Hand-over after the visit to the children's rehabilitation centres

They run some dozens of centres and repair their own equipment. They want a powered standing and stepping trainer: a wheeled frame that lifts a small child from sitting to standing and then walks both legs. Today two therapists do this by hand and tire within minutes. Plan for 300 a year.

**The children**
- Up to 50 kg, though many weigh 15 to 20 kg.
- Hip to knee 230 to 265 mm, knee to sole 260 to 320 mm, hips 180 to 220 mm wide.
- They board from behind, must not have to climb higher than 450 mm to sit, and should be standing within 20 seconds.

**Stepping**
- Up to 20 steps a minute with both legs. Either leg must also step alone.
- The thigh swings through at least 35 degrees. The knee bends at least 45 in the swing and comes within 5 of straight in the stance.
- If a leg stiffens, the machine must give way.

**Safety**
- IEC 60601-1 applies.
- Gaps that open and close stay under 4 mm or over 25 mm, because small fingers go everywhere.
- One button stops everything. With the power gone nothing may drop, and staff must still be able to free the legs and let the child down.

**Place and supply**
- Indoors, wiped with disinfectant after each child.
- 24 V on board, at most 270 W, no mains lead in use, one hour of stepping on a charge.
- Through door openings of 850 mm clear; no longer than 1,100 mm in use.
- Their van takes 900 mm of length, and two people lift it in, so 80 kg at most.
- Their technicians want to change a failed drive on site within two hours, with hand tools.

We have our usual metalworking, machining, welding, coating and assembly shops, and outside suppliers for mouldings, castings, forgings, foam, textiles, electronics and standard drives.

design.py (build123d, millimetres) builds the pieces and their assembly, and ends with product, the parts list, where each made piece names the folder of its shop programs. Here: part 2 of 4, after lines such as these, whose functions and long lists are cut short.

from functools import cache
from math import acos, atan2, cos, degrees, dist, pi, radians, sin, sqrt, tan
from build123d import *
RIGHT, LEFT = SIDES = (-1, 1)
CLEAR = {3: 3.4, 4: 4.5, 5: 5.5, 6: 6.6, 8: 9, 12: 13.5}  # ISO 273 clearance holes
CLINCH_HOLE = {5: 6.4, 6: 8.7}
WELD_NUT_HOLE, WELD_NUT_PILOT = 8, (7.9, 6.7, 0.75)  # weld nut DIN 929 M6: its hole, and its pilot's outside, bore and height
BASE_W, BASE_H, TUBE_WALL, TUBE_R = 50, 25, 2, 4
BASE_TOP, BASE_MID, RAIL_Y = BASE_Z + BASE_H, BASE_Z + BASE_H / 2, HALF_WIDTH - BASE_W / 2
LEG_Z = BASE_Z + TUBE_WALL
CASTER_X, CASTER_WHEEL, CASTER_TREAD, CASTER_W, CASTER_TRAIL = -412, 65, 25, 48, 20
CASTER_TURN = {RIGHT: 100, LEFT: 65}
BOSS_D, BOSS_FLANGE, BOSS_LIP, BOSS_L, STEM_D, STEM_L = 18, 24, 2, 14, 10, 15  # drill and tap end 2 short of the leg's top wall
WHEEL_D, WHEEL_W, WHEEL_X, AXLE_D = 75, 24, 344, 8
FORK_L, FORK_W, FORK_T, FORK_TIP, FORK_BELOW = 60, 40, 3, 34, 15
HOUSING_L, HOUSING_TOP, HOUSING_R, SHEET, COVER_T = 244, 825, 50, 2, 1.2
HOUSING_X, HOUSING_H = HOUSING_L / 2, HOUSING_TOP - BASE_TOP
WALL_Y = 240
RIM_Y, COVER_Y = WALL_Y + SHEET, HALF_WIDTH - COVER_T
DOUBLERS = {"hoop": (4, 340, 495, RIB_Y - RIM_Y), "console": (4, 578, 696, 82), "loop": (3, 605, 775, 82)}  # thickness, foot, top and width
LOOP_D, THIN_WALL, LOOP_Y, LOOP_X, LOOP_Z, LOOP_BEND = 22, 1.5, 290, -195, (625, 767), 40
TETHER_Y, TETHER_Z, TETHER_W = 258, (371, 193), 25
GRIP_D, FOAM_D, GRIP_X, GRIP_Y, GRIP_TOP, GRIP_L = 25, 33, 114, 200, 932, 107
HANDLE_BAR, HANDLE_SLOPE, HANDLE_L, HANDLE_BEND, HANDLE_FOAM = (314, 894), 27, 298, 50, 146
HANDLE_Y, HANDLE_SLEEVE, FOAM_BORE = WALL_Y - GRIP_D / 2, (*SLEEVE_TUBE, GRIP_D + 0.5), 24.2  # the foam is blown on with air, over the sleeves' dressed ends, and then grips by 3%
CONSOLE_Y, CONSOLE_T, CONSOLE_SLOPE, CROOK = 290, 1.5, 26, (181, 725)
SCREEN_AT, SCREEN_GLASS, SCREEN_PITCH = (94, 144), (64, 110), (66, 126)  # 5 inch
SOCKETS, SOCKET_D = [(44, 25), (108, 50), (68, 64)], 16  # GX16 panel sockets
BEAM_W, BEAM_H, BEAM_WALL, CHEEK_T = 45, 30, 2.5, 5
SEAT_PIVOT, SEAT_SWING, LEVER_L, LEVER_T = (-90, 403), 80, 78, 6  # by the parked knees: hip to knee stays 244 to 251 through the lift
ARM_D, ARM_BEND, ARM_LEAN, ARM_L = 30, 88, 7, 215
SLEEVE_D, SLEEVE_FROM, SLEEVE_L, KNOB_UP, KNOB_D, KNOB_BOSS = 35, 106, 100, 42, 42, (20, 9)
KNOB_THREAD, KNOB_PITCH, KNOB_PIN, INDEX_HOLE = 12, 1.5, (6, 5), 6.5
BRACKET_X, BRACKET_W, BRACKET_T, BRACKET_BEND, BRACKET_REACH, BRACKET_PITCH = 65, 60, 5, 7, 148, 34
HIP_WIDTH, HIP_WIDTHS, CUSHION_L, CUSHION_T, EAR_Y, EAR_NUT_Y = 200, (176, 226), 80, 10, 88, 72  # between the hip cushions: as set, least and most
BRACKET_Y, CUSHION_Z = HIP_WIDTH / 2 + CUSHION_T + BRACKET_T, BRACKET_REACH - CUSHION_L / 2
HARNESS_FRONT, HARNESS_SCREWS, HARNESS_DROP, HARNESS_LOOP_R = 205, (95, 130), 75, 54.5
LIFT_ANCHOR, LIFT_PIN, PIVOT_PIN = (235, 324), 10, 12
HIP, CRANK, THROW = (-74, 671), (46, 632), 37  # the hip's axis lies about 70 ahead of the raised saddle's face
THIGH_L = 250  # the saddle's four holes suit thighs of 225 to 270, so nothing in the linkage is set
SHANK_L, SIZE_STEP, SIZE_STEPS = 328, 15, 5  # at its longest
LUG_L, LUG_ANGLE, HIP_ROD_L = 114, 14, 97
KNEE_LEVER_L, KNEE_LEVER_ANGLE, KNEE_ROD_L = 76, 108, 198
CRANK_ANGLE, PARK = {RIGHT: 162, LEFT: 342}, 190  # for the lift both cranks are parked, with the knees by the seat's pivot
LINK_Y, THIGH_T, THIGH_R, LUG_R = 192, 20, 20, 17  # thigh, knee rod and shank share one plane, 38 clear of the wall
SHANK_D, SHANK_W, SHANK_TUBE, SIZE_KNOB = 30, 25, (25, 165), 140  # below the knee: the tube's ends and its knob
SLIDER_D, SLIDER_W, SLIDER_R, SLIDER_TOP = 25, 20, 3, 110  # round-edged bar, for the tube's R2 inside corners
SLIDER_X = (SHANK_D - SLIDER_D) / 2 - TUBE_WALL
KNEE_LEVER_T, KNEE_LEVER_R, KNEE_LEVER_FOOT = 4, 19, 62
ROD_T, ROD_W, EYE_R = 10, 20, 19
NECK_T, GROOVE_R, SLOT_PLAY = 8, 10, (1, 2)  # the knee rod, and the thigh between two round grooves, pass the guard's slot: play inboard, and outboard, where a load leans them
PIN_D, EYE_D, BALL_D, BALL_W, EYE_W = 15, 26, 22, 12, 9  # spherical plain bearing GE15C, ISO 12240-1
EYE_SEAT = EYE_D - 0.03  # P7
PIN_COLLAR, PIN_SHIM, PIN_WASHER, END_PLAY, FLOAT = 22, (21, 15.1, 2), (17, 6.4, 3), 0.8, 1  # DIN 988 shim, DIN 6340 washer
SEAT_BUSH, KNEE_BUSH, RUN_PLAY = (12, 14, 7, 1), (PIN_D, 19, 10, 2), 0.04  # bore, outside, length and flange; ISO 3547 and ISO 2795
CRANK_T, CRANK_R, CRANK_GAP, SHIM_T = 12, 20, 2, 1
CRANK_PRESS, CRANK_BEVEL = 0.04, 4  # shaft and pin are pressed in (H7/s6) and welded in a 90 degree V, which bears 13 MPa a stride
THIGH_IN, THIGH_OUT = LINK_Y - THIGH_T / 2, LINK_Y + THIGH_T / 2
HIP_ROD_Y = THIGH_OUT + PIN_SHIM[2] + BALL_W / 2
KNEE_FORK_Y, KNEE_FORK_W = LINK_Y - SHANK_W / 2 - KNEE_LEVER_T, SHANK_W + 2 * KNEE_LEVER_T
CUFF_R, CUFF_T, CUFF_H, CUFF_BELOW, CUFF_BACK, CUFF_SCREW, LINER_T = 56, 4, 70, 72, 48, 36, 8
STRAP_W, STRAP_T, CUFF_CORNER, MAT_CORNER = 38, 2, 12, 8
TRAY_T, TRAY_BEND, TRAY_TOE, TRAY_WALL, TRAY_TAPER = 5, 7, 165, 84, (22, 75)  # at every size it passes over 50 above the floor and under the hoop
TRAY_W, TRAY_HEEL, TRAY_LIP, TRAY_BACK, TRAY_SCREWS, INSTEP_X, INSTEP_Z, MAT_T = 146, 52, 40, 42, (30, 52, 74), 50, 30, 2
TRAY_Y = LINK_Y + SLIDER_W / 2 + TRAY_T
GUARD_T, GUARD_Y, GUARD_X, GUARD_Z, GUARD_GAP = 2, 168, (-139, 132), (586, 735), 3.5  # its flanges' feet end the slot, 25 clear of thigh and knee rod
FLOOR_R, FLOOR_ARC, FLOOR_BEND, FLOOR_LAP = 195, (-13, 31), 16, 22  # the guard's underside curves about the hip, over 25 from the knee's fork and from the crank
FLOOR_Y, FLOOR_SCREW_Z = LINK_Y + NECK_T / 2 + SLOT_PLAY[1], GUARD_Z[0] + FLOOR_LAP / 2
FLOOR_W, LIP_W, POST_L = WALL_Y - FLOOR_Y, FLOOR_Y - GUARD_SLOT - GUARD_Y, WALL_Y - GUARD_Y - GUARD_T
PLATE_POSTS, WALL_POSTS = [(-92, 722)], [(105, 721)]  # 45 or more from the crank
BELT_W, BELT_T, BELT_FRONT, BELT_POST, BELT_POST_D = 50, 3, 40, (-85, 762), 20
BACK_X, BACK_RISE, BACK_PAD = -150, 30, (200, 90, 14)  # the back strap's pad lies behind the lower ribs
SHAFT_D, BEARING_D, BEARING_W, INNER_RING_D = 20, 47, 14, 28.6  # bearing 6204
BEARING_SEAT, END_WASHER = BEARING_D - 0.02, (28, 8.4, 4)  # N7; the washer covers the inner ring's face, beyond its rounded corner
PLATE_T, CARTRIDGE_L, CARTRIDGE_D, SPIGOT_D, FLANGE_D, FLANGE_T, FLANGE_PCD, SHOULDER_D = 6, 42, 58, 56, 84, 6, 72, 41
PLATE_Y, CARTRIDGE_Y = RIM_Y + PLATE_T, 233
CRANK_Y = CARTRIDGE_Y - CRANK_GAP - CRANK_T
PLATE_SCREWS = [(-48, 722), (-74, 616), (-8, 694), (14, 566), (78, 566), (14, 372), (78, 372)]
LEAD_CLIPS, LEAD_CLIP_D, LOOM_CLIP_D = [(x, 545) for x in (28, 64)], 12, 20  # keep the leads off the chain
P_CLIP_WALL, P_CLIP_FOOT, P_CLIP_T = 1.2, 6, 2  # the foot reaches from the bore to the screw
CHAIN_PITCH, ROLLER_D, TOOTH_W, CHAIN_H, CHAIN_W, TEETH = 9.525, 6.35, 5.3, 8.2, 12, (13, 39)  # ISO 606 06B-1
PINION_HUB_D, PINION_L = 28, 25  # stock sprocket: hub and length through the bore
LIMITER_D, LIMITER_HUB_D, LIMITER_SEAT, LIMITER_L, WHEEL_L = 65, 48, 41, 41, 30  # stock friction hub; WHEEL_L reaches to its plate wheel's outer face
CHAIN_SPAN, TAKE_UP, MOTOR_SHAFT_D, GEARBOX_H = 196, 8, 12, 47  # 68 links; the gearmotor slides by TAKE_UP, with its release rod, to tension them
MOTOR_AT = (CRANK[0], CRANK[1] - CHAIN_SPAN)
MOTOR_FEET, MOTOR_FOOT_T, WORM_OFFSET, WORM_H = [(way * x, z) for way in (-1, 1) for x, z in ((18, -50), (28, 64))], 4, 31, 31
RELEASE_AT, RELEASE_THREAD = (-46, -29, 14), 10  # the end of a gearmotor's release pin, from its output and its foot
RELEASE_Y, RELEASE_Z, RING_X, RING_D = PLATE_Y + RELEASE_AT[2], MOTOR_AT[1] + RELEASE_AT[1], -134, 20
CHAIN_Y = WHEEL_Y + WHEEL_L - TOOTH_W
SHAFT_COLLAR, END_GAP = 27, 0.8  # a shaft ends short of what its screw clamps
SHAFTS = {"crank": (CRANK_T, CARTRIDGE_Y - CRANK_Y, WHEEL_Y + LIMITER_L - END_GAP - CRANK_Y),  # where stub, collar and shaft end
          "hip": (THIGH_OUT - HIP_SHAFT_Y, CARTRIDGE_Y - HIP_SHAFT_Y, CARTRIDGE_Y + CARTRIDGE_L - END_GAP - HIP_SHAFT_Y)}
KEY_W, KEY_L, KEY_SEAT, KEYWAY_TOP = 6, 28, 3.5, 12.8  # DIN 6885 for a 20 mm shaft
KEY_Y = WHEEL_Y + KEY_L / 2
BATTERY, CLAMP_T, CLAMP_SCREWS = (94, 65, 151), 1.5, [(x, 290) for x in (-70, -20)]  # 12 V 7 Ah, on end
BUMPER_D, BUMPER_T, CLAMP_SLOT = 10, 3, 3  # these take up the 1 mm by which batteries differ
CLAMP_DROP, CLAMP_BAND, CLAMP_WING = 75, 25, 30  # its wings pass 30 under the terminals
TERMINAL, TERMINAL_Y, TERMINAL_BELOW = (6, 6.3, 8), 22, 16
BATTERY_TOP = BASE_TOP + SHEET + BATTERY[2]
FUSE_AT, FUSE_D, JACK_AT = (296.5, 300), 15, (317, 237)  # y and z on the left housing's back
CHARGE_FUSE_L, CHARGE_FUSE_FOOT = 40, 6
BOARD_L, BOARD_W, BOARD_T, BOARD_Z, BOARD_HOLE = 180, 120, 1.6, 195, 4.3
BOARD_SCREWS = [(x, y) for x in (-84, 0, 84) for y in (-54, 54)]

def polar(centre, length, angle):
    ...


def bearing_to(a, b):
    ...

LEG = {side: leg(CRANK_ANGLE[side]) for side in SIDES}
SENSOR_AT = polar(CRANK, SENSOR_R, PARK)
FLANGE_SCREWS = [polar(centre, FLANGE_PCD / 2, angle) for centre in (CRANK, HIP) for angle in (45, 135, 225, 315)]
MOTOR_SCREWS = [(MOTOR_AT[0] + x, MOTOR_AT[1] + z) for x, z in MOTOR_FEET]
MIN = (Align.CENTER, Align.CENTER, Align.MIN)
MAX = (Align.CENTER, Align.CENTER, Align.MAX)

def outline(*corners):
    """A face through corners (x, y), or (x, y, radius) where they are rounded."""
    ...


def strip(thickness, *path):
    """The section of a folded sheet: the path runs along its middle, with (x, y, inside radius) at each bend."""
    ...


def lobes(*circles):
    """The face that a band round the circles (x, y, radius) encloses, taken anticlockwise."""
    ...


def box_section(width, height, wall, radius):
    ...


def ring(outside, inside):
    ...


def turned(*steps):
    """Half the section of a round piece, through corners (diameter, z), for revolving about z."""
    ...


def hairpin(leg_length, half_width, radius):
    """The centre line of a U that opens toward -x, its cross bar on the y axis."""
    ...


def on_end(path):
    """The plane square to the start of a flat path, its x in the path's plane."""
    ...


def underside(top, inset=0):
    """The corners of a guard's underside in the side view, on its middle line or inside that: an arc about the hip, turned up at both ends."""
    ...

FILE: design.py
@cache
def make_hip_bracket():
    """Slides on the back of the saddle's plate to the child's width. Origin on the saddle's middle line."""
    half, travel = BRACKET_T / 2, (HIP_WIDTHS[1] - HIP_WIDTHS[0]) / 2
    slot = EAR_NUT_Y + (HIP_WIDTH - sum(HIP_WIDTHS) / 2) / 2
    with BuildPart() as bracket:
        extrude(Plane.YZ * strip(BRACKET_T, (slot - travel / 2 - 10, -half), (BRACKET_Y - half, -half, BRACKET_BEND), (BRACKET_Y - half, BRACKET_REACH)), BRACKET_W / 2, both=True)
        fillet(bracket.edges().filter_by(Axis.Y).group_by(Axis.Z)[-1], CUFF_CORNER)
        with BuildSketch(), Locations((0, slot)), GridLocations(BRACKET_PITCH, 0, 2, 1):
            SlotCenterToCenter(travel, CLEAR[6], rotation=90)
        extrude(amount=-BRACKET_T, mode=Mode.SUBTRACT)
        with Locations(Plane.XZ), Locations([(0, z) for z in HARNESS_SCREWS]):
            Hole(CLINCH_HOLE[5] / 2)
    return bracket.part


@cache
def make_hip_cushion():
    with BuildPart() as cushion_pad:
        with BuildSketch():
            RectangleRounded(BRACKET_W + 6, CUSHION_L, CUFF_CORNER)
            with Locations([(0, z - CUSHION_Z) for z in HARNESS_SCREWS]):
                Circle(5.5, mode=Mode.SUBTRACT)
        extrude(amount=CUSHION_T)
    return cushion_pad.part


E_CLIP = {8: (16, 1), 9: (18.5, 1.1), 12: (23, 1.3)}  # DIN 6799: outside and thickness, by the groove's diameter
CHEEK_SPAN, LEVER_SPAN = BEAM_W + 2 * CHEEK_T, ARM_D + 2 * LEVER_T
CLEVIS_PINS = {"pivot": (PIVOT_PIN, CHEEK_SPAN, 9), "anchor": (LIFT_PIN, CHEEK_SPAN, 8), "eye": (LIFT_PIN, LEVER_SPAN, 8), "knee": (PIN_D, KNEE_FORK_W, 12)}
CLEVIS_HEAD, PIN_TAIL = 3, 2.5


def clevis_pin(diameter, grip, groove):
    """Under its head at z = 0, with a groove for an E-clip."""
    shank, near = diameter - RUN_PLAY, grip + END_PLAY
    far = near + E_CLIP[groove][1] + 0.05
    end = far + PIN_TAIL
    with BuildPart() as pin:
        revolve(turned((0, -CLEVIS_HEAD), (diameter + 5, -CLEVIS_HEAD), (diameter + 5, 0), (shank, 0), (shank, near), (groove, near), (groove, far), (shank, far),
                       (shank, end - 0.8), (shank - 1.6, end), (0, end)), Axis.Z)
    return pin.part


@cache
def make_pivot_pin():
    return clevis_pin(*CLEVIS_PINS["pivot"])


@cache
def make_anchor_pin():
    return clevis_pin(*CLEVIS_PINS["anchor"])


@cache
def make_eye_pin():
    return clevis_pin(*CLEVIS_PINS["eye"])


@cache
def make_knee_pin():
    return clevis_pin(*CLEVIS_PINS["knee"])


# Leg drives

@cache
def make_drive_plate():
    """Origin on the crank's axis."""
    origin = Pos(-CRANK[0], -CRANK[1])
    with BuildPart() as plate:
        extrude(origin * outline((-104, 778, 12), (-66, 778, 12), (-66, 738, 8), (-20, 728, 30), (88, 664, 40), (88, 362, 10), (4, 362, 10), (4, 560, 40), (-36, 604, 30),
                                 (-112, 604, 36), (-112, 730, 30)), PLATE_T)
        for diameter, places in ((SPIGOT_D + 0.3, [HIP, CRANK]), (6, FLANGE_SCREWS + MOTOR_SCREWS + PLATE_SCREWS), (5, PLATE_POSTS), (4, LEAD_CLIPS), (8, [SENSOR_AT]),
                                 (CLEAR[8], [BELT_POST]), (56, [MOTOR_AT])):
            with Locations(origin), Locations(places):
                Hole(diameter / 2)
    return plate.part


SPIGOT_L = PLATE_Y - CARTRIDGE_Y


@cache
def make_cartridge():
    """Holds two 6204 bearings; the same piece serves crank and hip."""
    far, lead = CARTRIDGE_L, 0.5
    with BuildPart() as cartridge:
        revolve(turned((BEARING_SEAT + 2 * lead, 0), (SPIGOT_D - 2 * lead, 0), (SPIGOT_D, lead), (SPIGOT_D, SPIGOT_L), (FLANGE_D, SPIGOT_L), (FLANGE_D, SPIGOT_L + FLANGE_T),
                       (CARTRIDGE_D, SPIGOT_L + FLANGE_T), (CARTRIDGE_D, far - lead), (CARTRIDGE_D - 2 * lead, far), (BEARING_SEAT + 2 * lead, far), (BEARING_SEAT, far - lead),
                       (BEARING_SEAT, far - BEARING_W), (SHOULDER_D, far - BEARING_W), (SHOULDER_D, BEARING_W), (BEARING_SEAT, BEARING_W), (BEARING_SEAT, lead)), Axis.Z)
        with PolarLocations(FLANGE_PCD / 2, 4, 45):
            Hole(CLEAR[6] / 2)
    return cartridge.part


BEARING_SPACER = (27, SHAFT_D + 0.2, CARTRIDGE_L - 2 * BEARING_W)
PIN_SPACER = (PIN_D + 4, PIN_D + 0.2, HIP_ROD_Y - LINK_Y - BALL_W)


def spacer(outside, bore, length):
    with BuildPart() as tube:
        extrude(ring(outside, bore), length)
    return tube.part


@cache
def make_bearing_spacer():
    return spacer(*BEARING_SPACER)


@cache
def make_pin_spacer():
    return spacer(*PIN_SPACER)


END_HOLES = {6: (16, 5, 20), 8: (18, 6.8, 23)}  # by thread: its depth, the drill and its depth


def tapped_end(size, end, way=-1):
    """The corners of a blind tapped hole in a round piece's end, from its mouth inward."""
    threaded, drill, drilled = END_HOLES[size]
    return [(d, end + way * depth) for d, depth in ((size, 0), (size, threaded), (drill, threaded), (drill, drilled), (0, drilled + 0.3 * drill))]


SHAFT_STUB = {"crank": (SHAFT_D + CRANK_PRESS, CRANK_BEVEL), "hip": (SHAFT_D - RUN_PLAY, 1)}  # diameter and chamfer


def stub_shaft(name, *stub_face):
    """An end screw draws the inner rings against its collar."""
    (stub, bevel), (stub_end, collar_end, end) = SHAFT_STUB[name], SHAFTS[name]
    with BuildPart() as shaft:
        revolve(turned(*stub_face, (stub - 2 * bevel, 0), (stub, bevel), (stub, stub_end), (SHAFT_COLLAR, stub_end), (SHAFT_COLLAR, collar_end), (SHAFT_D, collar_end),
                       (SHAFT_D, end - 1), (SHAFT_D - 2, end), *tapped_end(8, end)), Axis.Z)
    return shaft.part


@cache
def make_hip_shaft():
    """A second end screw clamps the thigh to its collar; it carries no torque."""
    return stub_shaft("hip", *tapped_end(8, 0, 1)[::-1])


@cache
def make_crankshaft():
    """Its stub is pressed and welded into the crank arm."""
    blank = stub_shaft("crank", (0, 0))
    with BuildPart() as shaft:
        add(blank)
        with BuildSketch(Plane.YZ.offset(SHAFT_D / 2 - KEY_SEAT)), Locations((0, KEY_Y - CRANK_Y)):
            SlotOverall(KEY_L, KEY_W, rotation=90)
        extrude(amount=KEY_SEAT, mode=Mode.SUBTRACT)
    return shaft.part


CRANK_SEATS, CRANK_V = [Rot(180, 0, 0), Pos(THROW, 0, CRANK_T)], SHAFT_D + 2 * CRANK_BEVEL  # the shaft is welded on the inner face, the pin on the outer


@cache
def make_crank_arm():
    with BuildPart() as arm:
        with BuildSketch():
            SlotCenterPoint((THROW / 2, 0), (THROW, 0), 2 * CRANK_R)
        extrude(amount=CRANK_T)
        with Locations(CRANK_SEATS):
            CounterSinkHole(SHAFT_D / 2, CRANK_V / 2, counter_sink_angle=90)
    return arm.part


JOURNAL_D = PIN_D - RUN_PLAY
CRANK_PIN = (CRANK_T, CRANK_Y + CRANK_T - HIP_ROD_Y - BALL_W / 2, CRANK_Y + CRANK_T - LINK_Y + BALL_W / 2 - END_GAP)  # where stub, collar and journal end
ROD_PIN_L = HIP_ROD_Y + BALL_W / 2 - THIGH_IN - END_GAP


@cache
def make_crank_pin():
    """Its stub is pressed in, welded at z = 0 and dressed flush; an end screw clamps both rods' bearings to its collar."""
    (stub, bevel), (stub_end, collar_end, end) = SHAFT_STUB["crank"], CRANK_PIN
    with BuildPart() as pin:
        revolve(turned((0, 0), (stub - 2 * bevel, 0), (stub, bevel), (stub, stub_end), (PIN_COLLAR, stub_end), (PIN_COLLAR, collar_end), (JOURNAL_D, collar_end),
                       (JOURNAL_D, end - 0.8), (JOURNAL_D - 1.6, end), *tapped_end(6, end)), Axis.Z)
    return pin.part


@cache
def make_rod_pin():
    """Under its head at z = 0; an end screw clamps the hip rod's bearing to the thigh."""
    with BuildPart() as pin:
        revolve(turned((0, -CLEVIS_HEAD), (PIN_COLLAR, -CLEVIS_HEAD), (PIN_COLLAR, 0), (JOURNAL_D, 0), (JOURNAL_D, ROD_PIN_L - 0.8), (JOURNAL_D - 1.6, ROD_PIN_L),
                       *tapped_end(6, ROD_PIN_L)), Axis.Z)
    return pin.part


def rod(length, thickness):
    """Both eyes take spherical bearings, so the pins need not be truly parallel."""
    with BuildPart() as bar:
        with BuildSketch() as sketch:
            Rectangle(length, ROD_W, align=(Align.MIN, Align.CENTER))
            with Locations((0, 0), (length, 0)):
                Circle(EYE_R)
            fillet(sketch.vertices().filter_by_position(Axis.X, 1, length - 1).filter_by(lambda v: abs(v.Y) > 1), ROD_W)
        extrude(amount=thickness)
        with Locations((0, 0), (length, 0)):
            Hole(EYE_SEAT / 2)
    return bar.part


@cache
def make_hip_rod():
    return rod(HIP_ROD_L, ROD_T)


@cache
def make_knee_rod():
    return rod(KNEE_ROD_L, NECK_T)


# Thigh and shank hang along -y from their pivot; z runs across the machine

GROOVE_DEPTH = (THIGH_T - NECK_T) / 2


def thigh_plate():
    """Round about the knee, so that no gap there opens or closes."""
    lug = polar((0, 0), LUG_L, LUG_ANGLE - 90)
    with BuildPart() as thigh:
        with BuildSketch() as sketch:
            add(lobes((0, 0, THIGH_R), (0, -THIGH_L, THIGH_R)))
            with Locations(lug):
                Circle(LUG_R)
            fillet(sketch.vertices().filter_by_position(Axis.X, THIGH_R - 1, THIGH_R + 1).sort_by_distance((*lug, 0))[:2], THIGH_R)
        extrude(amount=THIGH_T)
        for diameter, place in ((SHAFT_D, (0, 0)), (PIN_D, lug), (KNEE_BUSH[1], (0, -THIGH_L))):
            with Locations(place):
                Hole(diameter / 2)
    return thigh.part


@cache
def make_thigh():
    """The edges of the guard's slot run in its two grooves."""
    blank = thigh_plate()
    with BuildPart() as thigh:
        add(blank)
        with Locations((0, 0, GROOVE_DEPTH - GROOVE_R), (0, 0, THIGH_T - GROOVE_DEPTH + GROOVE_R)):
            Torus(FLOOR_R, GROOVE_R, mode=Mode.SUBTRACT)
    return thigh.part


@cache
def make_shank_tube():
    """Precision tube to EN 10305-5, its inner seam removed."""
    top, foot = SHANK_TUBE
    with BuildPart() as tube:
        extrude(Plane.XZ.offset(top) * box_section(SHANK_D, SHANK_W, TUBE_WALL, TUBE_R), foot - top)
        with Locations(Plane.YZ), Locations((-SIZE_KNOB, 0)):
            Cylinder(CLEAR[KNOB_THREAD] / 2, SHANK_D, align=MAX, mode=Mode.SUBTRACT)
    return tube.part


@cache
def make_knee_lever():
    """One lies on each side of the shank's tube; the pair forks round the thigh and the knee rod."""
    eye, half = polar((0, 0), KNEE_LEVER_L, KNEE_LEVER_ANGLE - 90), SHANK_D / 2
    with BuildPart() as lever:
        with BuildSketch() as sketch:
            add(lobes((0, 0, KNEE_LEVER_R), (*eye, half)))
            add(lobes((0, 0, KNEE_LEVER_R), (0, -KNEE_LEVER_FOOT, half)))
            fillet(sketch.vertices().sort_by_distance((KNEE_LEVER_R, -half, 0))[0], 2 * half)
        extrude(amount=KNEE_LEVER_T)
        with Locations((0, 0), eye):
            Hole(PIN_D / 2)
    return lever.part


SHANK_HOLES = [SIZE_KNOB + SIZE_STEP * i for i in range(SIZE_STEPS + 1)]
SHIN_END = SHANK_L - TRAY_T - TRAY_BEND - 1


@cache
def make_shank_slider():
    """Origin on its axis, at the level of the knee."""
    with BuildPart() as slider:
        with BuildSketch(Plane.XZ.offset(SLIDER_TOP)):
            RectangleRounded(SLIDER_D, SLIDER_W, SLIDER_R)
        extrude(amount=SHIN_END - SLIDER_TOP)
        with Locations(Plane.YZ), Locations([(-below, 0) for below in SHANK_HOLES]):
            Hole(INDEX_HOLE / 2)
        with Locations([(0, up - SHANK_L) for up in TRAY_SCREWS]):
            Hole(6 / 2)
    return slider.part


def horseshoe(radius, thickness, back):
    """A half ring with two straight legs toward -x."""
    with BuildSketch() as sketch:
        with Locations((-back, 0)):
            SlotCenterToCenter(2 * back, 2 * radius)
            SlotCenterToCenter(2 * back, 2 * (radius - thickness), mode=Mode.SUBTRACT)
        split(bisect_by=Plane.YZ.offset(-back))
    return sketch.sketch


def cuff_shell(radius, thickness, height, hole):
    with BuildPart() as shell:
        extrude(horseshoe(radius, thickness, CUFF_BACK), height / 2, both=True)
        fillet(shell.edges().filter_by(Axis.Y).group_by(Axis.X)[0], CUFF_CORNER)
        with Locations(Plane.XZ), Locations((-CUFF_SCREW, 0)):
            Hole(hole / 2)
    return shell.part


@cache
def make_knee_cuff():
    return cuff_shell(CUFF_R, CUFF_T, CUFF_H, 4)


@cache
def make_cuff_liner():
    return cuff_shell(CUFF_R - CUFF_T, LINER_T, CUFF_H + 6, 8)


@cache
def make_right_tray():
    """Origin under the outer wall, below the slider's axis."""
    half, corner = TRAY_T / 2, TRAY_T + TRAY_BEND + 3
    heel, toe = corner - TRAY_HEEL, TRAY_TOE - corner
    with BuildPart() as tray:
        extrude(Plane.YZ.offset(heel) * strip(TRAY_T, (half, TRAY_WALL), (half, half, TRAY_BEND), (TRAY_W - half, half, TRAY_BEND), (TRAY_W - half, TRAY_LIP)), toe - heel)
        extrude(Plane.XZ * outline((heel, 0), (toe, 0), (toe, TRAY_LIP), (TRAY_TAPER[1], TRAY_LIP, 30), (TRAY_TAPER[0], TRAY_WALL, 15), (heel, TRAY_WALL)), -TRAY_W, mode=Mode.INTERSECT)
        extrude(Plane.XZ.offset(-corner) * strip(TRAY_T, (half - TRAY_HEEL, TRAY_BACK), (half - TRAY_HEEL, half, TRAY_BEND), (TRAY_TOE - half, half, TRAY_BEND), (TRAY_TOE - half, TRAY_LIP)),
                2 * corner - TRAY_W)
        fillet([edge for edge in tray.edges().filter_by(lambda e: abs(e.length - TRAY_T) < 1e-6) if edge.center().Z > TRAY_LIP - 1 and not heel + 1 < edge.center().X < toe - 1], 6)
        with Locations(Plane.XZ), Locations([(0, up) for up in TRAY_SCREWS]):
            Cylinder(CLEAR[6] / 2, 4 * TRAY_T, mode=Mode.SUBTRACT)
        with Locations(Plane.XZ), Locations((INSTEP_X, INSTEP_Z)):
            Hole(4 / 2)
    return tray.part


@cache
def make_left_tray():
    return mirror(make_right_tray(), Plane.XZ)


@cache
def make_tread_mat():
    margin = 2 * (TRAY_T + TRAY_BEND + 4)
    with BuildPart() as mat:
        with BuildSketch():
            RectangleRounded(TRAY_TOE + TRAY_HEEL - margin, TRAY_W - margin, MAT_CORNER)
        extrude(amount=MAT_T)
    return mat.part


@cache
def make_right_guard():
    """Covers crank, hip rod and hip; its lip and the floor on the wall close it below, but for a slot. Origin on its face, at the foot of its flanges."""
    half, corner, high, rim_y = GUARD_T / 2, 3 * GUARD_T, GUARD_Z[1] - GUARD_Z[0], GUARD_Y + GUARD_GAP - WALL_Y
    rear, front = GUARD_X
    with BuildPart() as guard:
        extrude(strip(GUARD_T, (rear + half, rim_y), (rear + half, -half, GUARD_T), (front - half, -half, GUARD_T), (front - half, rim_y)), high - corner)
        extrude(Plane.XZ * Pos(0, -GUARD_Z[0]) * outline(*underside(GUARD_Z[0], half)), GUARD_T)
        extrude(Plane.YZ.offset(rear + corner) * strip(GUARD_T, (-half, high - corner), (-half, high - half, GUARD_T), (rim_y, high - half)), front - rear - 2 * corner)
        with Locations(Plane.XZ), Locations([(x, z - GUARD_Z[0]) for x, z in PLATE_POSTS + WALL_POSTS]):
            Hole(CLEAR[5] / 2)
        with Locations(Plane.YZ), Locations((GUARD_Y + FLOOR_W / 2 - WALL_Y, FLOOR_LAP / 2)):
            Hole(CLEAR[5] / 2)
    return guard.part


@cache
def make_left_guard():
    return mirror(make_right_guard(), Plane.XZ)


@cache
def make_guard_lip():
    """The inner side of the slot; it is welded round the guard's lower edge and to its flanges' feet."""
    with BuildPart() as lip:
        extrude(strip(GUARD_T, *underside(GUARD_Z[0])), LIP_W)
    return lip.part


@cache
def make_guard_floor():
    """The outer side of the slot; it is welded on the wall, and the guard's flanges are screwed to its ends."""
    with BuildPart() as floor:
        extrude(strip(GUARD_T, *underside(GUARD_Z[0] + FLOOR_LAP)), FLOOR_W)
        with Locations(Plane.YZ), Locations((FLOOR_SCREW_Z, FLOOR_W / 2)):
            Hole(CLINCH_HOLE[5] / 2)
    return floor.part


@cache
def make_belt_post():
    """Takes the pull of waist belt and back strap into the drive plate."""
    with BuildPart() as post:
        revolve(turned(*tapped_end(8, 0, 1)[::-1], (BELT_POST_D, 0), (BELT_POST_D, POST_L), *tapped_end(8, POST_L)), Axis.Z)
    return post.part


# Supply and controller

@cache
def make_battery_clamp():
    """Origin on the wall, at the top of the batteries; its slots let it be pressed down on them."""
    half = CLAMP_T / 2
    reach, end, top = BATTERY[1] + BUMPER_T + half, BATTERY[0] + BUMPER_T + half, MAT_T + half
    with BuildPart() as clamp:
        extrude(Plane.YZ * strip(CLAMP_T, (half, CLAMP_SCREWS[0][1] + 10 - BATTERY_TOP), (half, top, CLAMP_T), (reach, top, CLAMP_T), (reach, -CLAMP_DROP)), BATTERY[0] - 8, both=True)
        extrude(Plane.XY.offset(-CLAMP_DROP) * strip(CLAMP_T, (-end, reach - CLAMP_WING), (-end, reach, CLAMP_T), (end, reach, CLAMP_T), (end, reach - CLAMP_WING)), CLAMP_BAND)
        with BuildSketch(Plane.XZ), Locations([(x, z - BATTERY_TOP) for x, z in CLAMP_SCREWS]):
            SlotCenterToCenter(CLAMP_SLOT, CLEAR[5], rotation=90)
        extrude(amount=-CLAMP_T, mode=Mode.SUBTRACT)
    return clamp.part


@cache
def make_battery_pad():
    with BuildPart() as pad:
        with BuildSketch():
            RectangleRounded(2 * BATTERY[0] - 20, BATTERY[1] - 15, 3)
        extrude(amount=MAT_T)
    return pad.part


@cache
def make_controller():
    with BuildPart() as board:
        with BuildSketch():
            RectangleRounded(BOARD_L, BOARD_W, 3)
            with Locations(BOARD_SCREWS):
                Circle(BOARD_HOLE / 2, mode=Mode.SUBTRACT)
        extrude(amount=BOARD_T)
    return board.part


# Standard parts

HEADS = {"button": {3: (5.7, 1.65, 2), 4: (7.6, 2.2, 2.5), 5: (9.5, 2.75, 3), 6: (10.5, 3.3, 4), 8: (14, 4.4, 5)}, "cap": {4: (7, 4, 3), 6: (10, 6, 5)}}  # diameter, height, key


@cache
def make_screw(d, length, head="button"):
    across_head, high, key = HEADS[head][d]
    crown = [(across_head, 0.45 * high, 0.5 * high), (1.3 * key, high)] if head == "button" else [(across_head, high)]
    with BuildPart() as screw:
        revolve(turned((0, -length), (0.8 * d, -length), (d, 0.1 * d - length), (d, 0), (across_head, 0), *crown, (0, high)), Axis.Z)
        with BuildSketch(Plane.XY.offset(high)):
            RegularPolygon(key / 2, 6, major_radius=False)
        extrude(amount=-0.6 * high, mode=Mode.SUBTRACT)
    return screw.part


@cache
def make_nut(d, flats, high):
    with BuildPart() as nut:
        with BuildSketch():
            RegularPolygon(flats / 2, 6, major_radius=False)
            Circle(d / 2, mode=Mode.SUBTRACT)
        extrude(amount=high)
    return nut.part


@cache
def make_weld_nut():
    """Its pilot centres it in the sheet."""
    body, (outside, bore, high) = make_nut(6, 11, 5), WELD_NUT_PILOT
    with BuildPart() as nut:
        add(body)
        extrude(ring(outside, bore), -high)
    return nut.part


@cache
def make_dome_nut():
    body = make_nut(6, 10, 4.8)
    with BuildPart() as nut:
        add(body)
        revolve(turned((6, 4.8), (9.5, 4.8), (9.5, 12, 4.5), (0, 12), (0, 8.2), (6, 8.2)), Axis.Z)
    return nut.part

@cache
def make_clinch_nut(d):
    body, high = {5: (8.7, 2), 6: (11, 4)}[d]
    with BuildPart() as nut:
        revolve(turned((d, -0.9), (CLINCH_HOLE[d], -0.9), (CLINCH_HOLE[d], 0), (body, 0), (body, high), (d, high)), Axis.Z)
    return nut.part


@cache
def make_washer(outside, bore, thickness):
    return spacer(outside, bore, thickness)


@cache
def make_e_clip(groove):
    outside, thickness = E_CLIP[groove]
    with BuildPart() as clip:
        extrude(ring(outside, groove), thickness)
        Box(outside, 0.85 * groove, thickness, align=(Align.MIN, Align.CENTER, Align.MIN), mode=Mode.SUBTRACT)
    return clip.part


@cache
def make_bush(bore, outside, length, flange):
    """Under its flange at z = 0, the sleeve toward -z."""
    with BuildPart() as bush:
        revolve(turned((bore, flange - length), (outside, flange - length), (outside, 0), (bore + 8, 0), (bore + 8, flange), (bore, flange)), Axis.Z)
    return bush.part


@cache
def make_eye_ball():
    with BuildPart() as ball:
        Sphere(BALL_D / 2)
        Cylinder(BALL_D, BALL_W, mode=Mode.INTERSECT)
        Hole(PIN_D / 2)
    return ball.part


@cache
def make_eye_ring():
    with BuildPart() as race:
        Cylinder(EYE_D / 2, EYE_W)
        Sphere((BALL_D + RUN_PLAY) / 2, mode=Mode.SUBTRACT)
    return race.part


@cache
def make_key(width, length):
    """Lies along z, on its seat at x = 0."""
    with BuildPart() as key:
        with BuildSketch(Plane.YZ):
            SlotOverall(length, width, rotation=90)
        extrude(amount=width)
    return key.part


@cache
def make_guard_post():
    with BuildPart() as post:
        with BuildSketch():
            RegularPolygon(4, 6, major_radius=False)
        extrude(amount=POST_L)
        Cylinder(2.5, 8, align=MAX)
        with Locations((0, 0, POST_L)):
            Hole(2.5, 12)
    return post.part


@cache
def make_tube_plug(width, height, radius, wall=TUBE_WALL):
    with BuildPart() as plug:
        with BuildSketch():
            RectangleRounded(width, height, radius)
        extrude(amount=2)
        with BuildSketch():
            RectangleRounded(width - 2 * wall, height - 2 * wall, radius - 1.5)
            Rectangle(width - 4 * wall, height - 4 * wall, mode=Mode.SUBTRACT)
        extrude(amount=-9)
    return plug.part


@cache
def make_handle_plug():
    ribs = GRIP_D - 2 * THIN_WALL + 0.8
    with BuildPart() as plug:
        revolve(turned((0, 0), (ribs - 6, 0), (ribs - 6, -8), (ribs - 1, -8), (ribs, -7), (ribs, 0), (GRIP_D - 0.4, 0), (GRIP_D - 0.4, 2, 1), (0, 2)), Axis.Z)
    return plug.part


@cache
def make_grommet(bore, hole, lip):
    with BuildPart() as grommet:
        revolve(turned((bore, -2), (lip, -2, 1), (lip, 0), (hole, 0), (hole, SHEET), (lip, SHEET), (lip, SHEET + 2, 1), (bore, SHEET + 2)), Axis.Z)
    return grommet.part


@cache
def make_bumper():
    with BuildPart() as bumper:
        Cylinder(BUMPER_D / 2, BUMPER_T, align=MAX)
    return bumper.part


@cache
def make_p_clip(bore):
    """Origin under its screw, the leads running along y."""
    middle = bore / 2 + P_CLIP_FOOT
    with BuildPart() as clip:
        extrude(Plane.XZ * Pos(middle, bore / 2 + P_CLIP_WALL) * ring(bore + 2 * P_CLIP_WALL, bore), 5, both=True)
        extrude(Plane.XZ * outline((-5, 0), (middle - 1, 0), (middle - 4.5, P_CLIP_T), (-5, P_CLIP_T)), 5, both=True)
        Hole(CLEAR[4] / 2)
    return clip.part


# Bought units

WHEEL_HUB, WHEEL_BORE, FORK_GAP = 54, 14, FORK_W - 2 * FORK_T


@cache
def make_tyre():
    with BuildPart() as tyre:
        revolve(turned((WHEEL_HUB, -WHEEL_W / 2), (WHEEL_D, -WHEEL_W / 2, 7), (WHEEL_D, WHEEL_W / 2, 7), (WHEEL_HUB, WHEEL_W / 2)), Axis.Z)
    return tyre.part


@cache
def make_wheel_hub():
    half, boss = WHEEL_W / 2, FORK_GAP / 2 - 0.5
    with BuildPart() as hub:
        revolve(turned((WHEEL_BORE, -boss), (24, -boss), (WHEEL_HUB - 4, -half - 1), (WHEEL_HUB, -half), (WHEEL_HUB, half), (WHEEL_HUB - 4, half + 1), (24, boss), (WHEEL_BORE, boss)), Axis.Z)
    return hub.part


CASTER_NECK = LEG_Z - BOSS_LIP - 6
CASTER_AXLE = Pos(CASTER_TRAIL, 0, CASTER_WHEEL / 2) * Rot(90, 0, 0)
CASTER_RIVET = Pos(CASTER_TRAIL, 0, CASTER_WHEEL + 5) * Rot(90, 0, 0)


@cache
def make_caster_stem():
    """A caster's pieces have their origin on the floor under its stem, and trail toward +x."""
    seat = LEG_Z - BOSS_LIP
    with BuildPart() as stem:
        revolve(turned((0, CASTER_NECK - 11), (22, CASTER_NECK - 11), (22, CASTER_NECK - 6), (12, CASTER_NECK - 6), (12, CASTER_NECK + 0.1), (24, CASTER_NECK + 0.1), (24, CASTER_NECK + 2),
                       (STEM_D, CASTER_NECK + 2), (STEM_D, seat + STEM_L), (0, seat + STEM_L)), Axis.Z)
        with BuildSketch(Plane.XY.offset(seat)):
            RegularPolygon(19 / 2, 6, major_radius=False)
        extrude(amount=-4)
    return stem.part


@cache
def make_caster_hood():
    half, tail, deck = CASTER_W / 2, CASTER_TRAIL + 30, CASTER_NECK - 9
    with BuildPart() as hood:
        extrude(outline((-half, -half, half - 2), (tail, -half, 8), (tail, half, 8), (-half, half, half - 2)), deck)
        extrude(Plane.XZ * outline((-half, deck), (-half, 38, 20), (CASTER_TRAIL - 8, 9, 22), (tail, 9, 26), (tail, deck, 8)), half, both=True, mode=Mode.INTERSECT)
        revolve(turned((0, deck), (CASTER_W - 7, deck), (CASTER_W - 7, CASTER_NECK, 2), (0, CASTER_NECK)), Axis.Z)
        with Locations(CASTER_AXLE):
            Cylinder(CASTER_WHEEL / 2 + 2, CASTER_TREAD + 2, mode=Mode.SUBTRACT)
            Hole(4)
        with Locations(CASTER_RIVET):
            Hole(2)
        Box(2 * half, CASTER_TREAD + 2, 42, align=MIN, mode=Mode.SUBTRACT)
        revolve(turned((0, CASTER_NECK - 11.1), (22.2, CASTER_NECK - 11.1), (22.2, CASTER_NECK - 5.9), (12.1, CASTER_NECK - 5.9), (12.1, CASTER_NECK), (0, CASTER_NECK)), Axis.Z, mode=Mode.SUBTRACT)
    return hood.part


@cache
def make_caster_pedal():
    tail = CASTER_TRAIL + 30
    with BuildPart() as pedal:
        extrude(Plane.XZ * outline((tail, 54), (tail + 18, 58, 1), (tail + 18, 61, 1), (tail, 61)), 12, both=True)
    return pedal.part


@cache
def make_caster_pin(shank, cap):
    half = CASTER_W / 2
    with BuildPart() as pin:
        revolve(turned((0, -half - 1.5), (cap, -half - 1.5, 1), (cap, -half), (shank, -half), (shank, half), (cap, half), (cap, half + 1.5, 1), (0, half + 1.5)), Axis.Z)
    return pin.part


@cache
def make_caster_wheel():
    half = CASTER_TREAD / 2
    with BuildPart() as wheel:
        revolve(turned((8.1, -half - 0.8), (20, -half - 0.8), (22, -half), (CASTER_WHEEL, -half, 8), (CASTER_WHEEL, half, 8), (22, half), (20, half + 0.8), (8.1, half + 0.8)), Axis.Z)
    return wheel.part


@cache
def make_foam_grip():
    with BuildPart() as grip:
        revolve(turned((FOAM_BORE, 0), (FOAM_D, 0), (FOAM_D, GRIP_L, 4), (0, GRIP_L), (0, GRIP_L - 4), (FOAM_BORE, GRIP_L - 4)), Axis.Z)
    return grip.part


@cache
def make_handle_foam():
    path = hairpin(HANDLE_FOAM, HANDLE_Y, HANDLE_BEND)
    with BuildPart() as foam:
        sweep(on_end(path) * ring(FOAM_D, FOAM_BORE), path)
    return foam.part


KNOB_STUD = 22


@cache
def make_star_knob():
    """Pull-and-screw index knob: its sprung pin drops into the next hole, and only then can the stud's shoulder, at z = 0, be screwed tight."""
    pin, reach = KNOB_PIN
    with BuildPart() as knob:
        with BuildSketch(Plane.XY.offset(KNOB_STUD + 2)):
            Circle(KNOB_D / 2)
            with PolarLocations(KNOB_D / 2 + 3, 7):
                Circle(6.5, mode=Mode.SUBTRACT)
        extrude(amount=14)
        revolve(turned((0, KNOB_STUD), (KNOB_D + 0.2, KNOB_STUD + 4, 4), (KNOB_D + 0.2, KNOB_STUD + 15, 5), (0, KNOB_STUD + 16)), Axis.Z, mode=Mode.INTERSECT)
        revolve(turned((0, -reach), (pin - 1, -reach), (pin, 0.5 - reach), (pin, 0), (KNOB_THREAD - 1, 0), (KNOB_THREAD, 0.5),
                       (KNOB_THREAD, KNOB_STUD - 6), (17, KNOB_STUD - 6), (19, KNOB_STUD + 4), (0, KNOB_STUD + 4)), Axis.Z)
    return knob.part


def gearmotor(hand):
    """Worm gearmotor on a slotted foot; the output points to +z, the motor and the release pin to -x."""
    x, y, z = RELEASE_AT
    with BuildPart() as unit:
        with BuildSketch():
            with Locations((0, 7 * hand)):
                RectangleRounded(78, 138, 8)
            with Locations([(x, hand * y) for x, y in MOTOR_FEET]):
                SlotCenterToCenter(TAKE_UP, CLEAR[6], rotation=90, mode=Mode.SUBTRACT)
        extrude(amount=MOTOR_FOOT_T)
        revolve(turned((0, 0), (76, 0), (76, GEARBOX_H - 6, 6), (30, GEARBOX_H - 6), (28, GEARBOX_H), (0, GEARBOX_H)), Axis.Z)
        with Locations(Pos(0, hand * WORM_OFFSET, WORM_H) * Rot(0, -90, 0)):
            add(revolve(turned((0, -38), (31, -38, 4), (31, 40), (60, 48), (60, 138, 3), (44, 138), (44, 154, 3), (0, 154)), Axis.Z, mode=Mode.PRIVATE))
        with Locations(Pos(x, hand * y, z) * Rot(0, 90, 0)):
            add(revolve(turned((0, RELEASE_THREAD), (4, RELEASE_THREAD), (4, 0), (8, 0), (8, 12), (12, 12), (12, 34), (0, 34)), Axis.Z, mode=Mode.PRIVATE))
        with Locations((0, 0, GEARBOX_H)):
            Hole(MOTOR_SHAFT_D / 2 + 0.03, 40)
    return unit.part


@cache
def make_right_gearmotor():
    return gearmotor(1)


@cache
def make_left_gearmotor():
    return gearmotor(-1)


RELEASE_X = MOTOR_AT[0] + RELEASE_AT[0] + RELEASE_THREAD - 2


@cache
def make_release_rod():
    """Eye bolt, its tip at z = 0. Pulled, it frees the output from the worm wheel, and the leg can be moved by hand."""
    eye = RELEASE_X - RING_X
    with BuildPart() as bolt:
        revolve(turned((0, 0), (3.2, 0), (4, 0.4), (4, eye - RING_D / 2 + 2), (0, eye - RING_D / 2 + 2)), Axis.Z)
        with Locations(Pos(0, 0, eye) * Rot(90, 0, 0)):
            Torus(RING_D / 2 - 1.5, 1.5)
    return bolt.part


PINION_Z = CHAIN_Y - PLATE_Y
PINION_KEY = (4, 22, 2.5)  # DIN 6885 for a 12 mm shaft: width, length, depth of its seat


@cache
def make_motor_shaft():
    width, length, seat = PINION_KEY
    end = PINION_Z + PINION_L
    with BuildPart() as shaft:
        revolve(turned((0, GEARBOX_H - 39.9), (MOTOR_SHAFT_D, GEARBOX_H - 39.9), (MOTOR_SHAFT_D, GEARBOX_H + 0.1), (16, GEARBOX_H + 0.1), (16, PINION_Z), (MOTOR_SHAFT_D, PINION_Z),
                       (MOTOR_SHAFT_D, end - 0.5), (MOTOR_SHAFT_D - 1, end), (0, end)), Axis.Z)
        with BuildSketch(Plane.YZ.offset(MOTOR_SHAFT_D / 2 - seat)):
            with Locations((0, PINION_Z + 1 + length / 2)):
                SlotOverall(length, width, rotation=90)
        extrude(amount=seat, mode=Mode.SUBTRACT)
    return shaft.part


def pitch_radius(teeth):
    return CHAIN_PITCH / 2 / sin(pi / teeth)


def toothed(teeth):
    """A chain wheel's outline: a seat for each roller, and flanks that open toward the tips."""
    pitch, seat = pitch_radius(teeth), ROLLER_D / 2 + 0.05
    with BuildSketch() as sketch:
        Circle(pitch + 2.4)
        with PolarLocations(pitch, teeth):
            Circle(seat, mode=Mode.SUBTRACT)
            Polygon(polar((0, 0), seat, 115), polar((0, 0), seat, -115), (4, -5.3), (4, 5.3), align=None, mode=Mode.SUBTRACT)
    return sketch.sketch


@cache
def make_chain_wheel():
    with BuildPart() as wheel:
        extrude(toothed(TEETH[1]), TOOTH_W)
        Hole(LIMITER_SEAT / 2)
    return wheel.part


@cache
def make_torque_limiter():
    """Keyed hub; its nut and disc spring squeeze the chain wheel between two friction linings. They are drawn as one"""
    near, far = WHEEL_L - TOOTH_W, WHEEL_L
    flange, plate, spring = near - 8, far + 5, far + 7
    with BuildPart() as limiter:
        revolve(turned((SHAFT_D, 0), (LIMITER_HUB_D, 0), (LIMITER_HUB_D, flange), (LIMITER_D, flange), (LIMITER_D, near), (LIMITER_SEAT, near), (LIMITER_SEAT, far), (LIMITER_D, far),
                       (LIMITER_D, plate), (LIMITER_D - 3, plate), (LIMITER_HUB_D, spring), (SHAFT_D, spring)), Axis.Z)
        with BuildSketch(Plane.XY.offset(spring)):
            RegularPolygon(25, 6, major_radius=False)
            Circle(SHAFT_D / 2, mode=Mode.SUBTRACT)
        extrude(amount=LIMITER_L - spring)
        Box(KEYWAY_TOP, KEY_W, LIMITER_L, align=(Align.MIN, Align.CENTER, Align.MIN), mode=Mode.SUBTRACT)
    return limiter.part


SET_SCREW_Z = (TOOTH_W + PINION_L) / 2
KEY_TOP = MOTOR_SHAFT_D / 2 - PINION_KEY[2] + PINION_KEY[0]


@cache
def make_pinion():
    with BuildPart() as pinion:
        extrude(toothed(TEETH[0]), TOOTH_W)
        Cylinder(PINION_HUB_D / 2, PINION_L, align=MIN)
        Hole(MOTOR_SHAFT_D / 2)
        Box(KEY_TOP + 0.3, PINION_KEY[0], 60, align=(Align.MIN, Align.CENTER, Align.CENTER), mode=Mode.SUBTRACT)
        with Locations(Pos(0, 0, SET_SCREW_Z) * Rot(0, 90, 0)):
            Cylinder(2, 20, align=MIN, mode=Mode.SUBTRACT)
    return pinion.part


@cache
def make_set_screw():
    with BuildPart() as screw:
        revolve(turned((0, -6), (3, -6), (4, -5.5), (4, 0), (0, 0)), Axis.Z)
    return screw.part


@cache
def make_chain():
    """Origin on the crank's axis."""
    small, big = map(pitch_radius, TEETH)
    band = lambda grow: lobes((0, 0, big + grow), (0, -CHAIN_SPAN, small + grow))
    lean = degrees(acos((big - small) / CHAIN_SPAN))
    runs = [(polar((0, 0), big, -90 + way * lean), polar((0, -CHAIN_SPAN), small, -90 + way * lean)) for way in (-1, 1)]
    with BuildPart() as chain:
        extrude(band(CHAIN_H / 2), CHAIN_W / 2, both=True)
        extrude(band(-CHAIN_H / 2), CHAIN_W / 2, both=True, mode=Mode.SUBTRACT)
        extrude(band(2.45), TOOTH_W / 2 + 0.2, both=True, mode=Mode.SUBTRACT)
        with Locations([polar(a, i * CHAIN_PITCH, bearing_to(a, b)) for a, b in runs for i in range(3, 19)]):
            Cylinder(ROLLER_D / 2, CHAIN_W - 1)
    return chain.part


@cache
def make_home_sensor():
    with BuildPart() as sensor:
        revolve(turned((0, 0), (8, 0), (8, 26), (6.5, 26), (6.5, 30), (0, 30)), Axis.Z)
    return sensor.part


LIFT_ROD_D, LIFT_TUBE_L, LIFT_MOTOR_X = 25, 235, 68


@cache
def make_actuator():
    """Bed actuator, its motor square to the screw. Origin on the rear eye; the rod runs out along +x, the motor hangs toward +y."""
    with BuildPart() as case:
        extrude(lobes((0, 0, 12), (35, 0, 15)), (BEAM_W - FLOAT) / 2, both=True)
        extrude(outline((35, -20, 6), (115, -20, 6), (115, 24, 6), (94, 43, 6), (37, 43, 4), (35, 20, 6)), 30, both=True)
        extrude(Plane.XY.offset(-30) * lobes((50, 33, 7), (92, 32, 4)), -4)  # quick-release lever: lets the seat sink against a brake without power
        add(revolve(Plane.XY * outline((110, 0), (LIFT_TUBE_L, 0), (LIFT_TUBE_L, 19, 2), (LIFT_TUBE_L - 16, 19), (LIFT_TUBE_L - 16, 17.5), (110, 17.5)), Axis.X, mode=Mode.PRIVATE))
        with Locations(Pos(LIFT_MOTOR_X, 0, 0) * Rot(-90, 0, 0)):
            add(revolve(turned((0, 40), (50, 40), (50, 93, 6), (20, 95), (16, 102), (0, 102)), Axis.Z, mode=Mode.PRIVATE))
        with Locations(Pos(LIFT_TUBE_L, 0, 0) * Rot(0, 90, 0)):
            Cylinder(LIFT_ROD_D / 2 + 0.05, 170, align=MAX, mode=Mode.SUBTRACT)
        Hole(LIFT_PIN / 2 + 0.03)
    return case.part


@cache
def make_lift_rod():
    """Origin on its eye."""
    with BuildPart() as rod:
        with Locations(Pos(-10, 0, 0) * Rot(0, 90, 0)):
            Cylinder(LIFT_ROD_D / 2, 190, align=MAX)
        extrude(lobes((-14, 0, 13), (0, 0, 12)), (ARM_D - FLOAT) / 2, both=True)
        Hole(LIFT_PIN / 2 + 0.03)
    return rod.part


@cache
def make_battery():
    """On end, its two tabs toward +x."""
    with BuildPart() as battery:
        Box(*BATTERY, align=MIN)
        fillet(battery.edges().filter_by(Axis.X), 2)
        with Locations([((BATTERY[0] + TERMINAL[0]) / 2, way * TERMINAL_Y, BATTERY[2] - TERMINAL_BELOW) for way in (-1, 1)]):
            Box(*TERMINAL)
    return battery.part


@cache
def make_terminal_boot():
    """Origin on the battery's face, in the middle of a tab; the lead leaves upward."""
    reach, wide, high = TERMINAL
    with BuildPart() as boot:
        with Locations((0, 0, 1.5)):
            Box(reach + 2, wide + 4, high + 7, align=(Align.MIN, Align.CENTER, Align.CENTER))
        Box(reach, wide - 0.1, high, align=(Align.MIN, Align.CENTER, Align.CENTER), mode=Mode.SUBTRACT)
        with Locations((reach / 2, 0, 0)):
            Cylinder(2.2, 2 * high, align=MIN, mode=Mode.SUBTRACT)
    return boot.part


@cache
def make_fuse_holder():
    with BuildPart() as holder:
        revolve(turned((0, -38), (6, -38), (6, -32), (FUSE_D - 2, -32), (FUSE_D - 2, -10), (FUSE_D, -10), (FUSE_D, 0), (19, 0), (19, 3), (15, 3), (15, 10, 1.5), (0, 10)), Axis.Z)
    return holder.part


@cache
def make_charge_fuse():
    """Along z, its foot toward -y."""
    half = CHARGE_FUSE_L / 2
    with BuildPart() as holder:
        revolve(turned((0, -half), (6, -half), (10, 4 - half), (10, -3), (11, -3), (11, 3), (10, 3), (10, half - 4), (6, half), (0, half)), Axis.Z)
        with Locations((0, -CHARGE_FUSE_FOOT, 0)):
            Box(14, 2, 24, align=(Align.CENTER, Align.MIN, Align.CENTER))
    return holder.part


@cache
def make_charge_jack():
    with BuildPart() as jack:
        revolve(turned((0, -13), (6.5, -13), (6.5, -8), (8, -8), (8, 0), (10, 0), (10, 2), (5.7, 2), (5.7, -7), (0, -7)), Axis.Z)
    return jack.part


@cache
def make_screen():
    with BuildPart() as screen:
        with BuildSketch():
            RectangleRounded(SCREEN_PITCH[0] + 10, SCREEN_PITCH[1] + 8, 4)
        extrude(amount=-12)
        with BuildSketch():
            RectangleRounded(*SCREEN_GLASS, 2)
        extrude(amount=CONSOLE_T)
        with GridLocations(*SCREEN_PITCH, 2, 2):
            Hole(1.5, 7)
    return screen.part


@cache
def make_stop_button():
    with BuildPart() as button:
        revolve(turned((0, -28), (20, -28), (20, -12), (22, -12), (22, 0), (27, 0), (27, 3), (18, 3), (18, 7), (29, 7, 1), (29, 13, 3), (0, 15)), Axis.Z)
    return button.part


@cache
def make_rocker():
    with BuildPart() as rocker:
        Box(19, 12.7, 11, align=MAX)
        Box(7.8, 4.8, 17, align=MAX)
        Box(21, 15, 2, align=MIN)
        extrude(Plane.XZ * outline((-8.3, 2), (8.3, 2), (8.3, 5), (-8.3, 3)), 5, both=True)
    return rocker.part


SOCKET_NOSE = (1.5, 8)


@cache
def make_socket():
    """The plug's side is +z."""
    flange, nose = SOCKET_NOSE
    with BuildPart() as socket:
        revolve(turned((0, -11), (9, -11), (9, -7), (SOCKET_D, -7), (SOCKET_D, 0), (22, 0), (22, flange), (SOCKET_D, flange), (SOCKET_D, nose), (0, nose)), Axis.Z)
    return socket.part


PLUG_L, PLUG_RING_L = {"round": 44, "black": 68}, 15


@cache
def make_round_plug():
    """Coupling ring with a groove, shell, and a cable clamp with two screws."""
    flange, nose = SOCKET_NOSE
    end = PLUG_L["round"]
    with BuildPart() as plug:
        revolve(turned((SOCKET_D, flange + 1), (20, flange + 1), (20, 8.5), (18.5, 8.5), (18.5, 10.5), (20, 10.5), (20, PLUG_RING_L - 1), (16, PLUG_RING_L), (16, 26), (13, end - 10),
                       (11, end - 9), (11, end), (0, end), (0, nose), (SOCKET_D, nose)), Axis.Z)
        with Locations((0, 0, end - 5)):
            Box(19, 8, 6)
            with GridLocations(14, 0, 2, 1):
                Cylinder(2, 11, rotation=(90, 0, 0))
    return plug.part


@cache
def make_plug_ring():
    """The black plug's metal coupling ring."""
    flange, nose = SOCKET_NOSE
    with BuildPart() as coupling:
        revolve(turned((SOCKET_D, flange + 1), (22, flange + 1), (22, 8.5), (20.5, 8.5), (20.5, 10.5), (22, 10.5), (22, PLUG_RING_L, 1), (SOCKET_D, PLUG_RING_L)), Axis.Z)
    return coupling.part


@cache
def make_black_plug():
    end, nose = PLUG_L["black"], SOCKET_NOSE[1]
    with BuildPart() as plug:
        revolve(turned((0, nose), (SOCKET_D, nose), (SOCKET_D, PLUG_RING_L), (20, PLUG_RING_L), (22, end - 8, 3), (11, end - 8), (10, end), (0, end)), Axis.Z)
    return plug.part


@cache
def make_inline_plug(diameter, length):
    """A mated pair, along z from 0."""
    with BuildPart() as plug:
        revolve(turned((0, 0), (0.45 * diameter, 0), (0.8 * diameter, 0.25 * length), (0.8 * diameter, 0.5 * length), (diameter, 0.5 * length), (diameter, 0.7 * length),
                       (0.7 * diameter, 0.72 * length), (0.5 * diameter, length), (0, length)), Axis.Z)
    return plug.part


# Webbing, bought made up, with its buckles, and with steel eyelets under the screws

@cache
def make_calf_strap():
    y, front, rear = CUFF_R + STRAP_T / 2, 12 - CUFF_SCREW, -80
    with BuildPart() as strap:
        extrude(strip(STRAP_T, (front, -y), (rear, -y, 30), (rear, y, 30), (front, y)), STRAP_W / 2, both=True)
        with Locations((rear - 3, 0, 0)):
            Box(6, 40, STRAP_W + 6)
        with Locations(Plane.XZ), Locations((-CUFF_SCREW, 0)):
            Hole(CLEAR[4] / 2)
    return strap.part


@cache
def make_instep_strap():
    y, top = (TRAY_W + STRAP_T) / 2, TRAY_WALL + 28
    with BuildPart() as strap:
        extrude(Plane.YZ * strip(STRAP_T, (-y, INSTEP_Z - 12), (-y, top, 25), (y, top, 60), (y, INSTEP_Z - 12)), STRAP_W / 2, both=True)
        with Locations((0, -15, top + 3)):
            Box(STRAP_W + 6, 40, 6)
        with Locations(Plane.XZ), Locations((0, INSTEP_Z)):
            Hole(CLEAR[4] / 2)
    return strap.part


@cache
def make_waist_belt():
    """Origin midway between its two screws."""
    y, front = WALL_Y - POST_L - BELT_T / 2, BELT_FRONT - BELT_POST[0]
    with BuildPart() as belt:
        extrude(strip(BELT_T, (-16, -y), (front, -y, 100), (front, y, 100), (-16, y)), BELT_W / 2, both=True)
        with BuildSketch(Plane.YZ.offset(front)):
            RectangleRounded(160, BELT_W + 40, 25)
        extrude(amount=-14)
        with Locations((front + 4, 0, 0)):
            Box(8, 60, BELT_W + 8)
        with Locations(Plane.XZ):
            Hole(CLEAR[8] / 2)
    return belt.part


@cache
def make_back_strap():
    """Closes the waist belt behind, under the same screws. Its cam buckles let it out for boarding; it lies round the back through the lift, and is drawn in as the child rises."""
    wide, high, thick = BACK_PAD
    y, rear = WALL_Y - POST_L - 1.5 * BELT_T, BACK_X - BELT_POST[0] - thick - BELT_T / 2
    up = -rear * tan(radians(BACK_RISE))
    with BuildPart() as strap:
        extrude(strip(BELT_T, (BELT_W, -y), (rear, -y, BELT_W), (rear, y, BELT_W), (BELT_W, y)), wide, both=True)
        extrude(Plane.XZ * Rot(0, 0, -BACK_RISE) * outline((-wide, -BELT_W / 2), (16, -BELT_W / 2, 8), (16, BELT_W / 2, 8), (-wide, BELT_W / 2)), WALL_Y, both=True, mode=Mode.INTERSECT)
        with BuildSketch(Plane.YZ.offset(rear + BELT_T / 2)), Locations((0, up)):
            RectangleRounded(wide, high, 25)
        extrude(amount=thick)
        with Locations([(rear - 4, side * (wide / 2 - 20), up) for side in SIDES]):
            Box(8, 40, BELT_W + 16)
        with Locations(Plane.XZ):
            Hole(CLEAR[8] / 2)
    return strap.part


@cache
def make_harness():
    """Hip belt with a loop for each thigh: it holds the child on the saddle through the lift, and up while stepping. Origin between the hip brackets' feet."""
    y, start, inside = BRACKET_Y + BELT_T / 2, HARNESS_SCREWS[0] - 14, HARNESS_LOOP_R
    centre = (y - BELT_T / 2 - inside, HARNESS_FRONT - BELT_T / 2 - inside)
    with BuildPart() as harness:
        extrude(Plane.YZ * strip(BELT_T, (-y, start), (-y, HARNESS_FRONT, inside), (y, HARNESS_FRONT, inside), (y, start)), BELT_W / 2, both=True)
        for side in SIDES:
            with Locations(Plane.YZ.offset(-HARNESS_DROP)), Locations((side * centre[0], centre[1])):
                add(extrude(ring(2 * (inside + BELT_T), 2 * inside), STRAP_W / 2, both=True, mode=Mode.PRIVATE))
                with Locations(Rot(0, 0, 90 - side * 45) * Pos(inside + BELT_T / 2, 0, 0)):
                    Box(STRAP_T, TETHER_W, HARNESS_DROP, align=MIN)
        with Locations((0, 0, HARNESS_FRONT + 3)):
            Box(BELT_W + 8, 60, 8)
        with Locations(Plane.XZ), Locations([(0, z) for z in HARNESS_SCREWS]):
            Hole(CLEAR[5] / 2)
    return harness.part


def tether(hang, reach, tail):
    """A buckled loop that hangs from one screw at the origin, and parks the leg for boarding; -x is away from the housing."""
    x = -STRAP_T / 2
    with BuildPart() as strap:
        extrude(Plane.XZ * strip(STRAP_T, (x, 10), (x, -hang, 2), (-reach, 14 - hang, 8), (-reach, -hang / 2, 8), (x - 6, -14)), TETHER_W / 2, both=True)
        extrude(Plane.XZ * outline((-reach + 6, -hang / 2 + 14, 2), (-reach - 4, -hang / 2 + 12, 3), (-reach - 4, -hang / 2 - 8, 3), (-reach + 6, -hang / 2 - 8, 2)), TETHER_W / 2 + 2, both=True)
        if tail:
            extrude(Plane.XZ * outline((-reach + 2, -hang / 2 + 10), (-reach - 12, -hang / 2 + 6, 8), (-reach - tail, 22 - hang), (-reach - tail, 6 - hang), (-reach + 2, -hang / 2 - 6)), 1, both=True)
        with Locations(Rot(0, 90, 0)):
            Hole(CLEAR[5] / 2)
    return strap.part


@cache
def make_calf_tether():
    return tether(88, 22, 32)


@cache
def make_heel_tether():
    return tether(58, 17, 0)


# Places. "at" is (x, z) in the side view and y a distance from the middle plane.

def facing(way, y, at, angle=0):
    return Plane((at[0], y, at[1]), x_dir=(cos(radians(angle)), 0, sin(radians(angle))), z_dir=(0, way, 0)).location


def outward(side, y, at, angle=0):
    return facing(side, side * y, at, angle)


def inward(side, y, at, angle=0):
    return facing(-side, side * y, at, angle)


def flat(side, y, thickness, at=(0, 0), angle=0):
    """A piece drawn as seen from the right, that fills y to y + thickness."""
    return facing(-1, max(side * y, side * (y + thickness)), at, angle)


def lengthways(way, x, y, z):
    return Pos(x, y, z) * Rot(0, 90 * way, 0)


def shank_at(side, y=LINK_Y):
    return flat(side, y, 0, LEG[side]["knee"], LEG[side]["shank"])


def below_knee(side, y, forward, down):
    """A place on the shank whose z is up along it."""
    return shank_at(side, y) * Pos(forward, -down, 0) * Rot(-90, 0, 0)


def cuff_at(side):
    return below_knee(side, KNEE_FORK_Y - CUFF_R, 0, CUFF_BELOW)


def tray_at(side, inboard=0):
    return below_knee(side, TRAY_Y - inboard, SLIDER_X, SHANK_L)


def caster_at(side):
    return Pos(CASTER_X, side * RAIL_Y, 0) * Rot(0, 0, CASTER_TURN[side])


def key_at(side):
    return outward(side, KEY_Y, CRANK, CRANK_ANGLE[side]) * Pos(SHAFT_D / 2 - KEY_SEAT, 0, 0)


def doubler_at(side, way, name):
    """On the inside of a rim: its front for way 1, its back for -1."""
    thickness, foot, *_ = DOUBLERS[name]
    return Plane((way * (HOUSING_X - SHEET - thickness * (way == side)), side * RIM_Y, foot), (0, side, 0), (side, 0, 0)).location


def size_knob_at(side, x=SLIDER_X - SLIDER_D / 2):
    return shank_at(side) * Pos(x, -SIZE_KNOB, 0) * Rot(0, -90, 0)


def knee_pins(side):
    """Through the shank's fork, at the knee and at the rod."""
    return [outward(side, KNEE_FORK_Y, LEG[side][pin], 180) for pin in ("knee", "lever")]


def pin_ends(side):
    """Where a washer and a screw close the crank pin and the rod pin."""
    return [inward(side, LINK_Y - BALL_W / 2, LEG[side]["pin"]), inward(side, THIGH_IN, LEG[side]["lug"])]
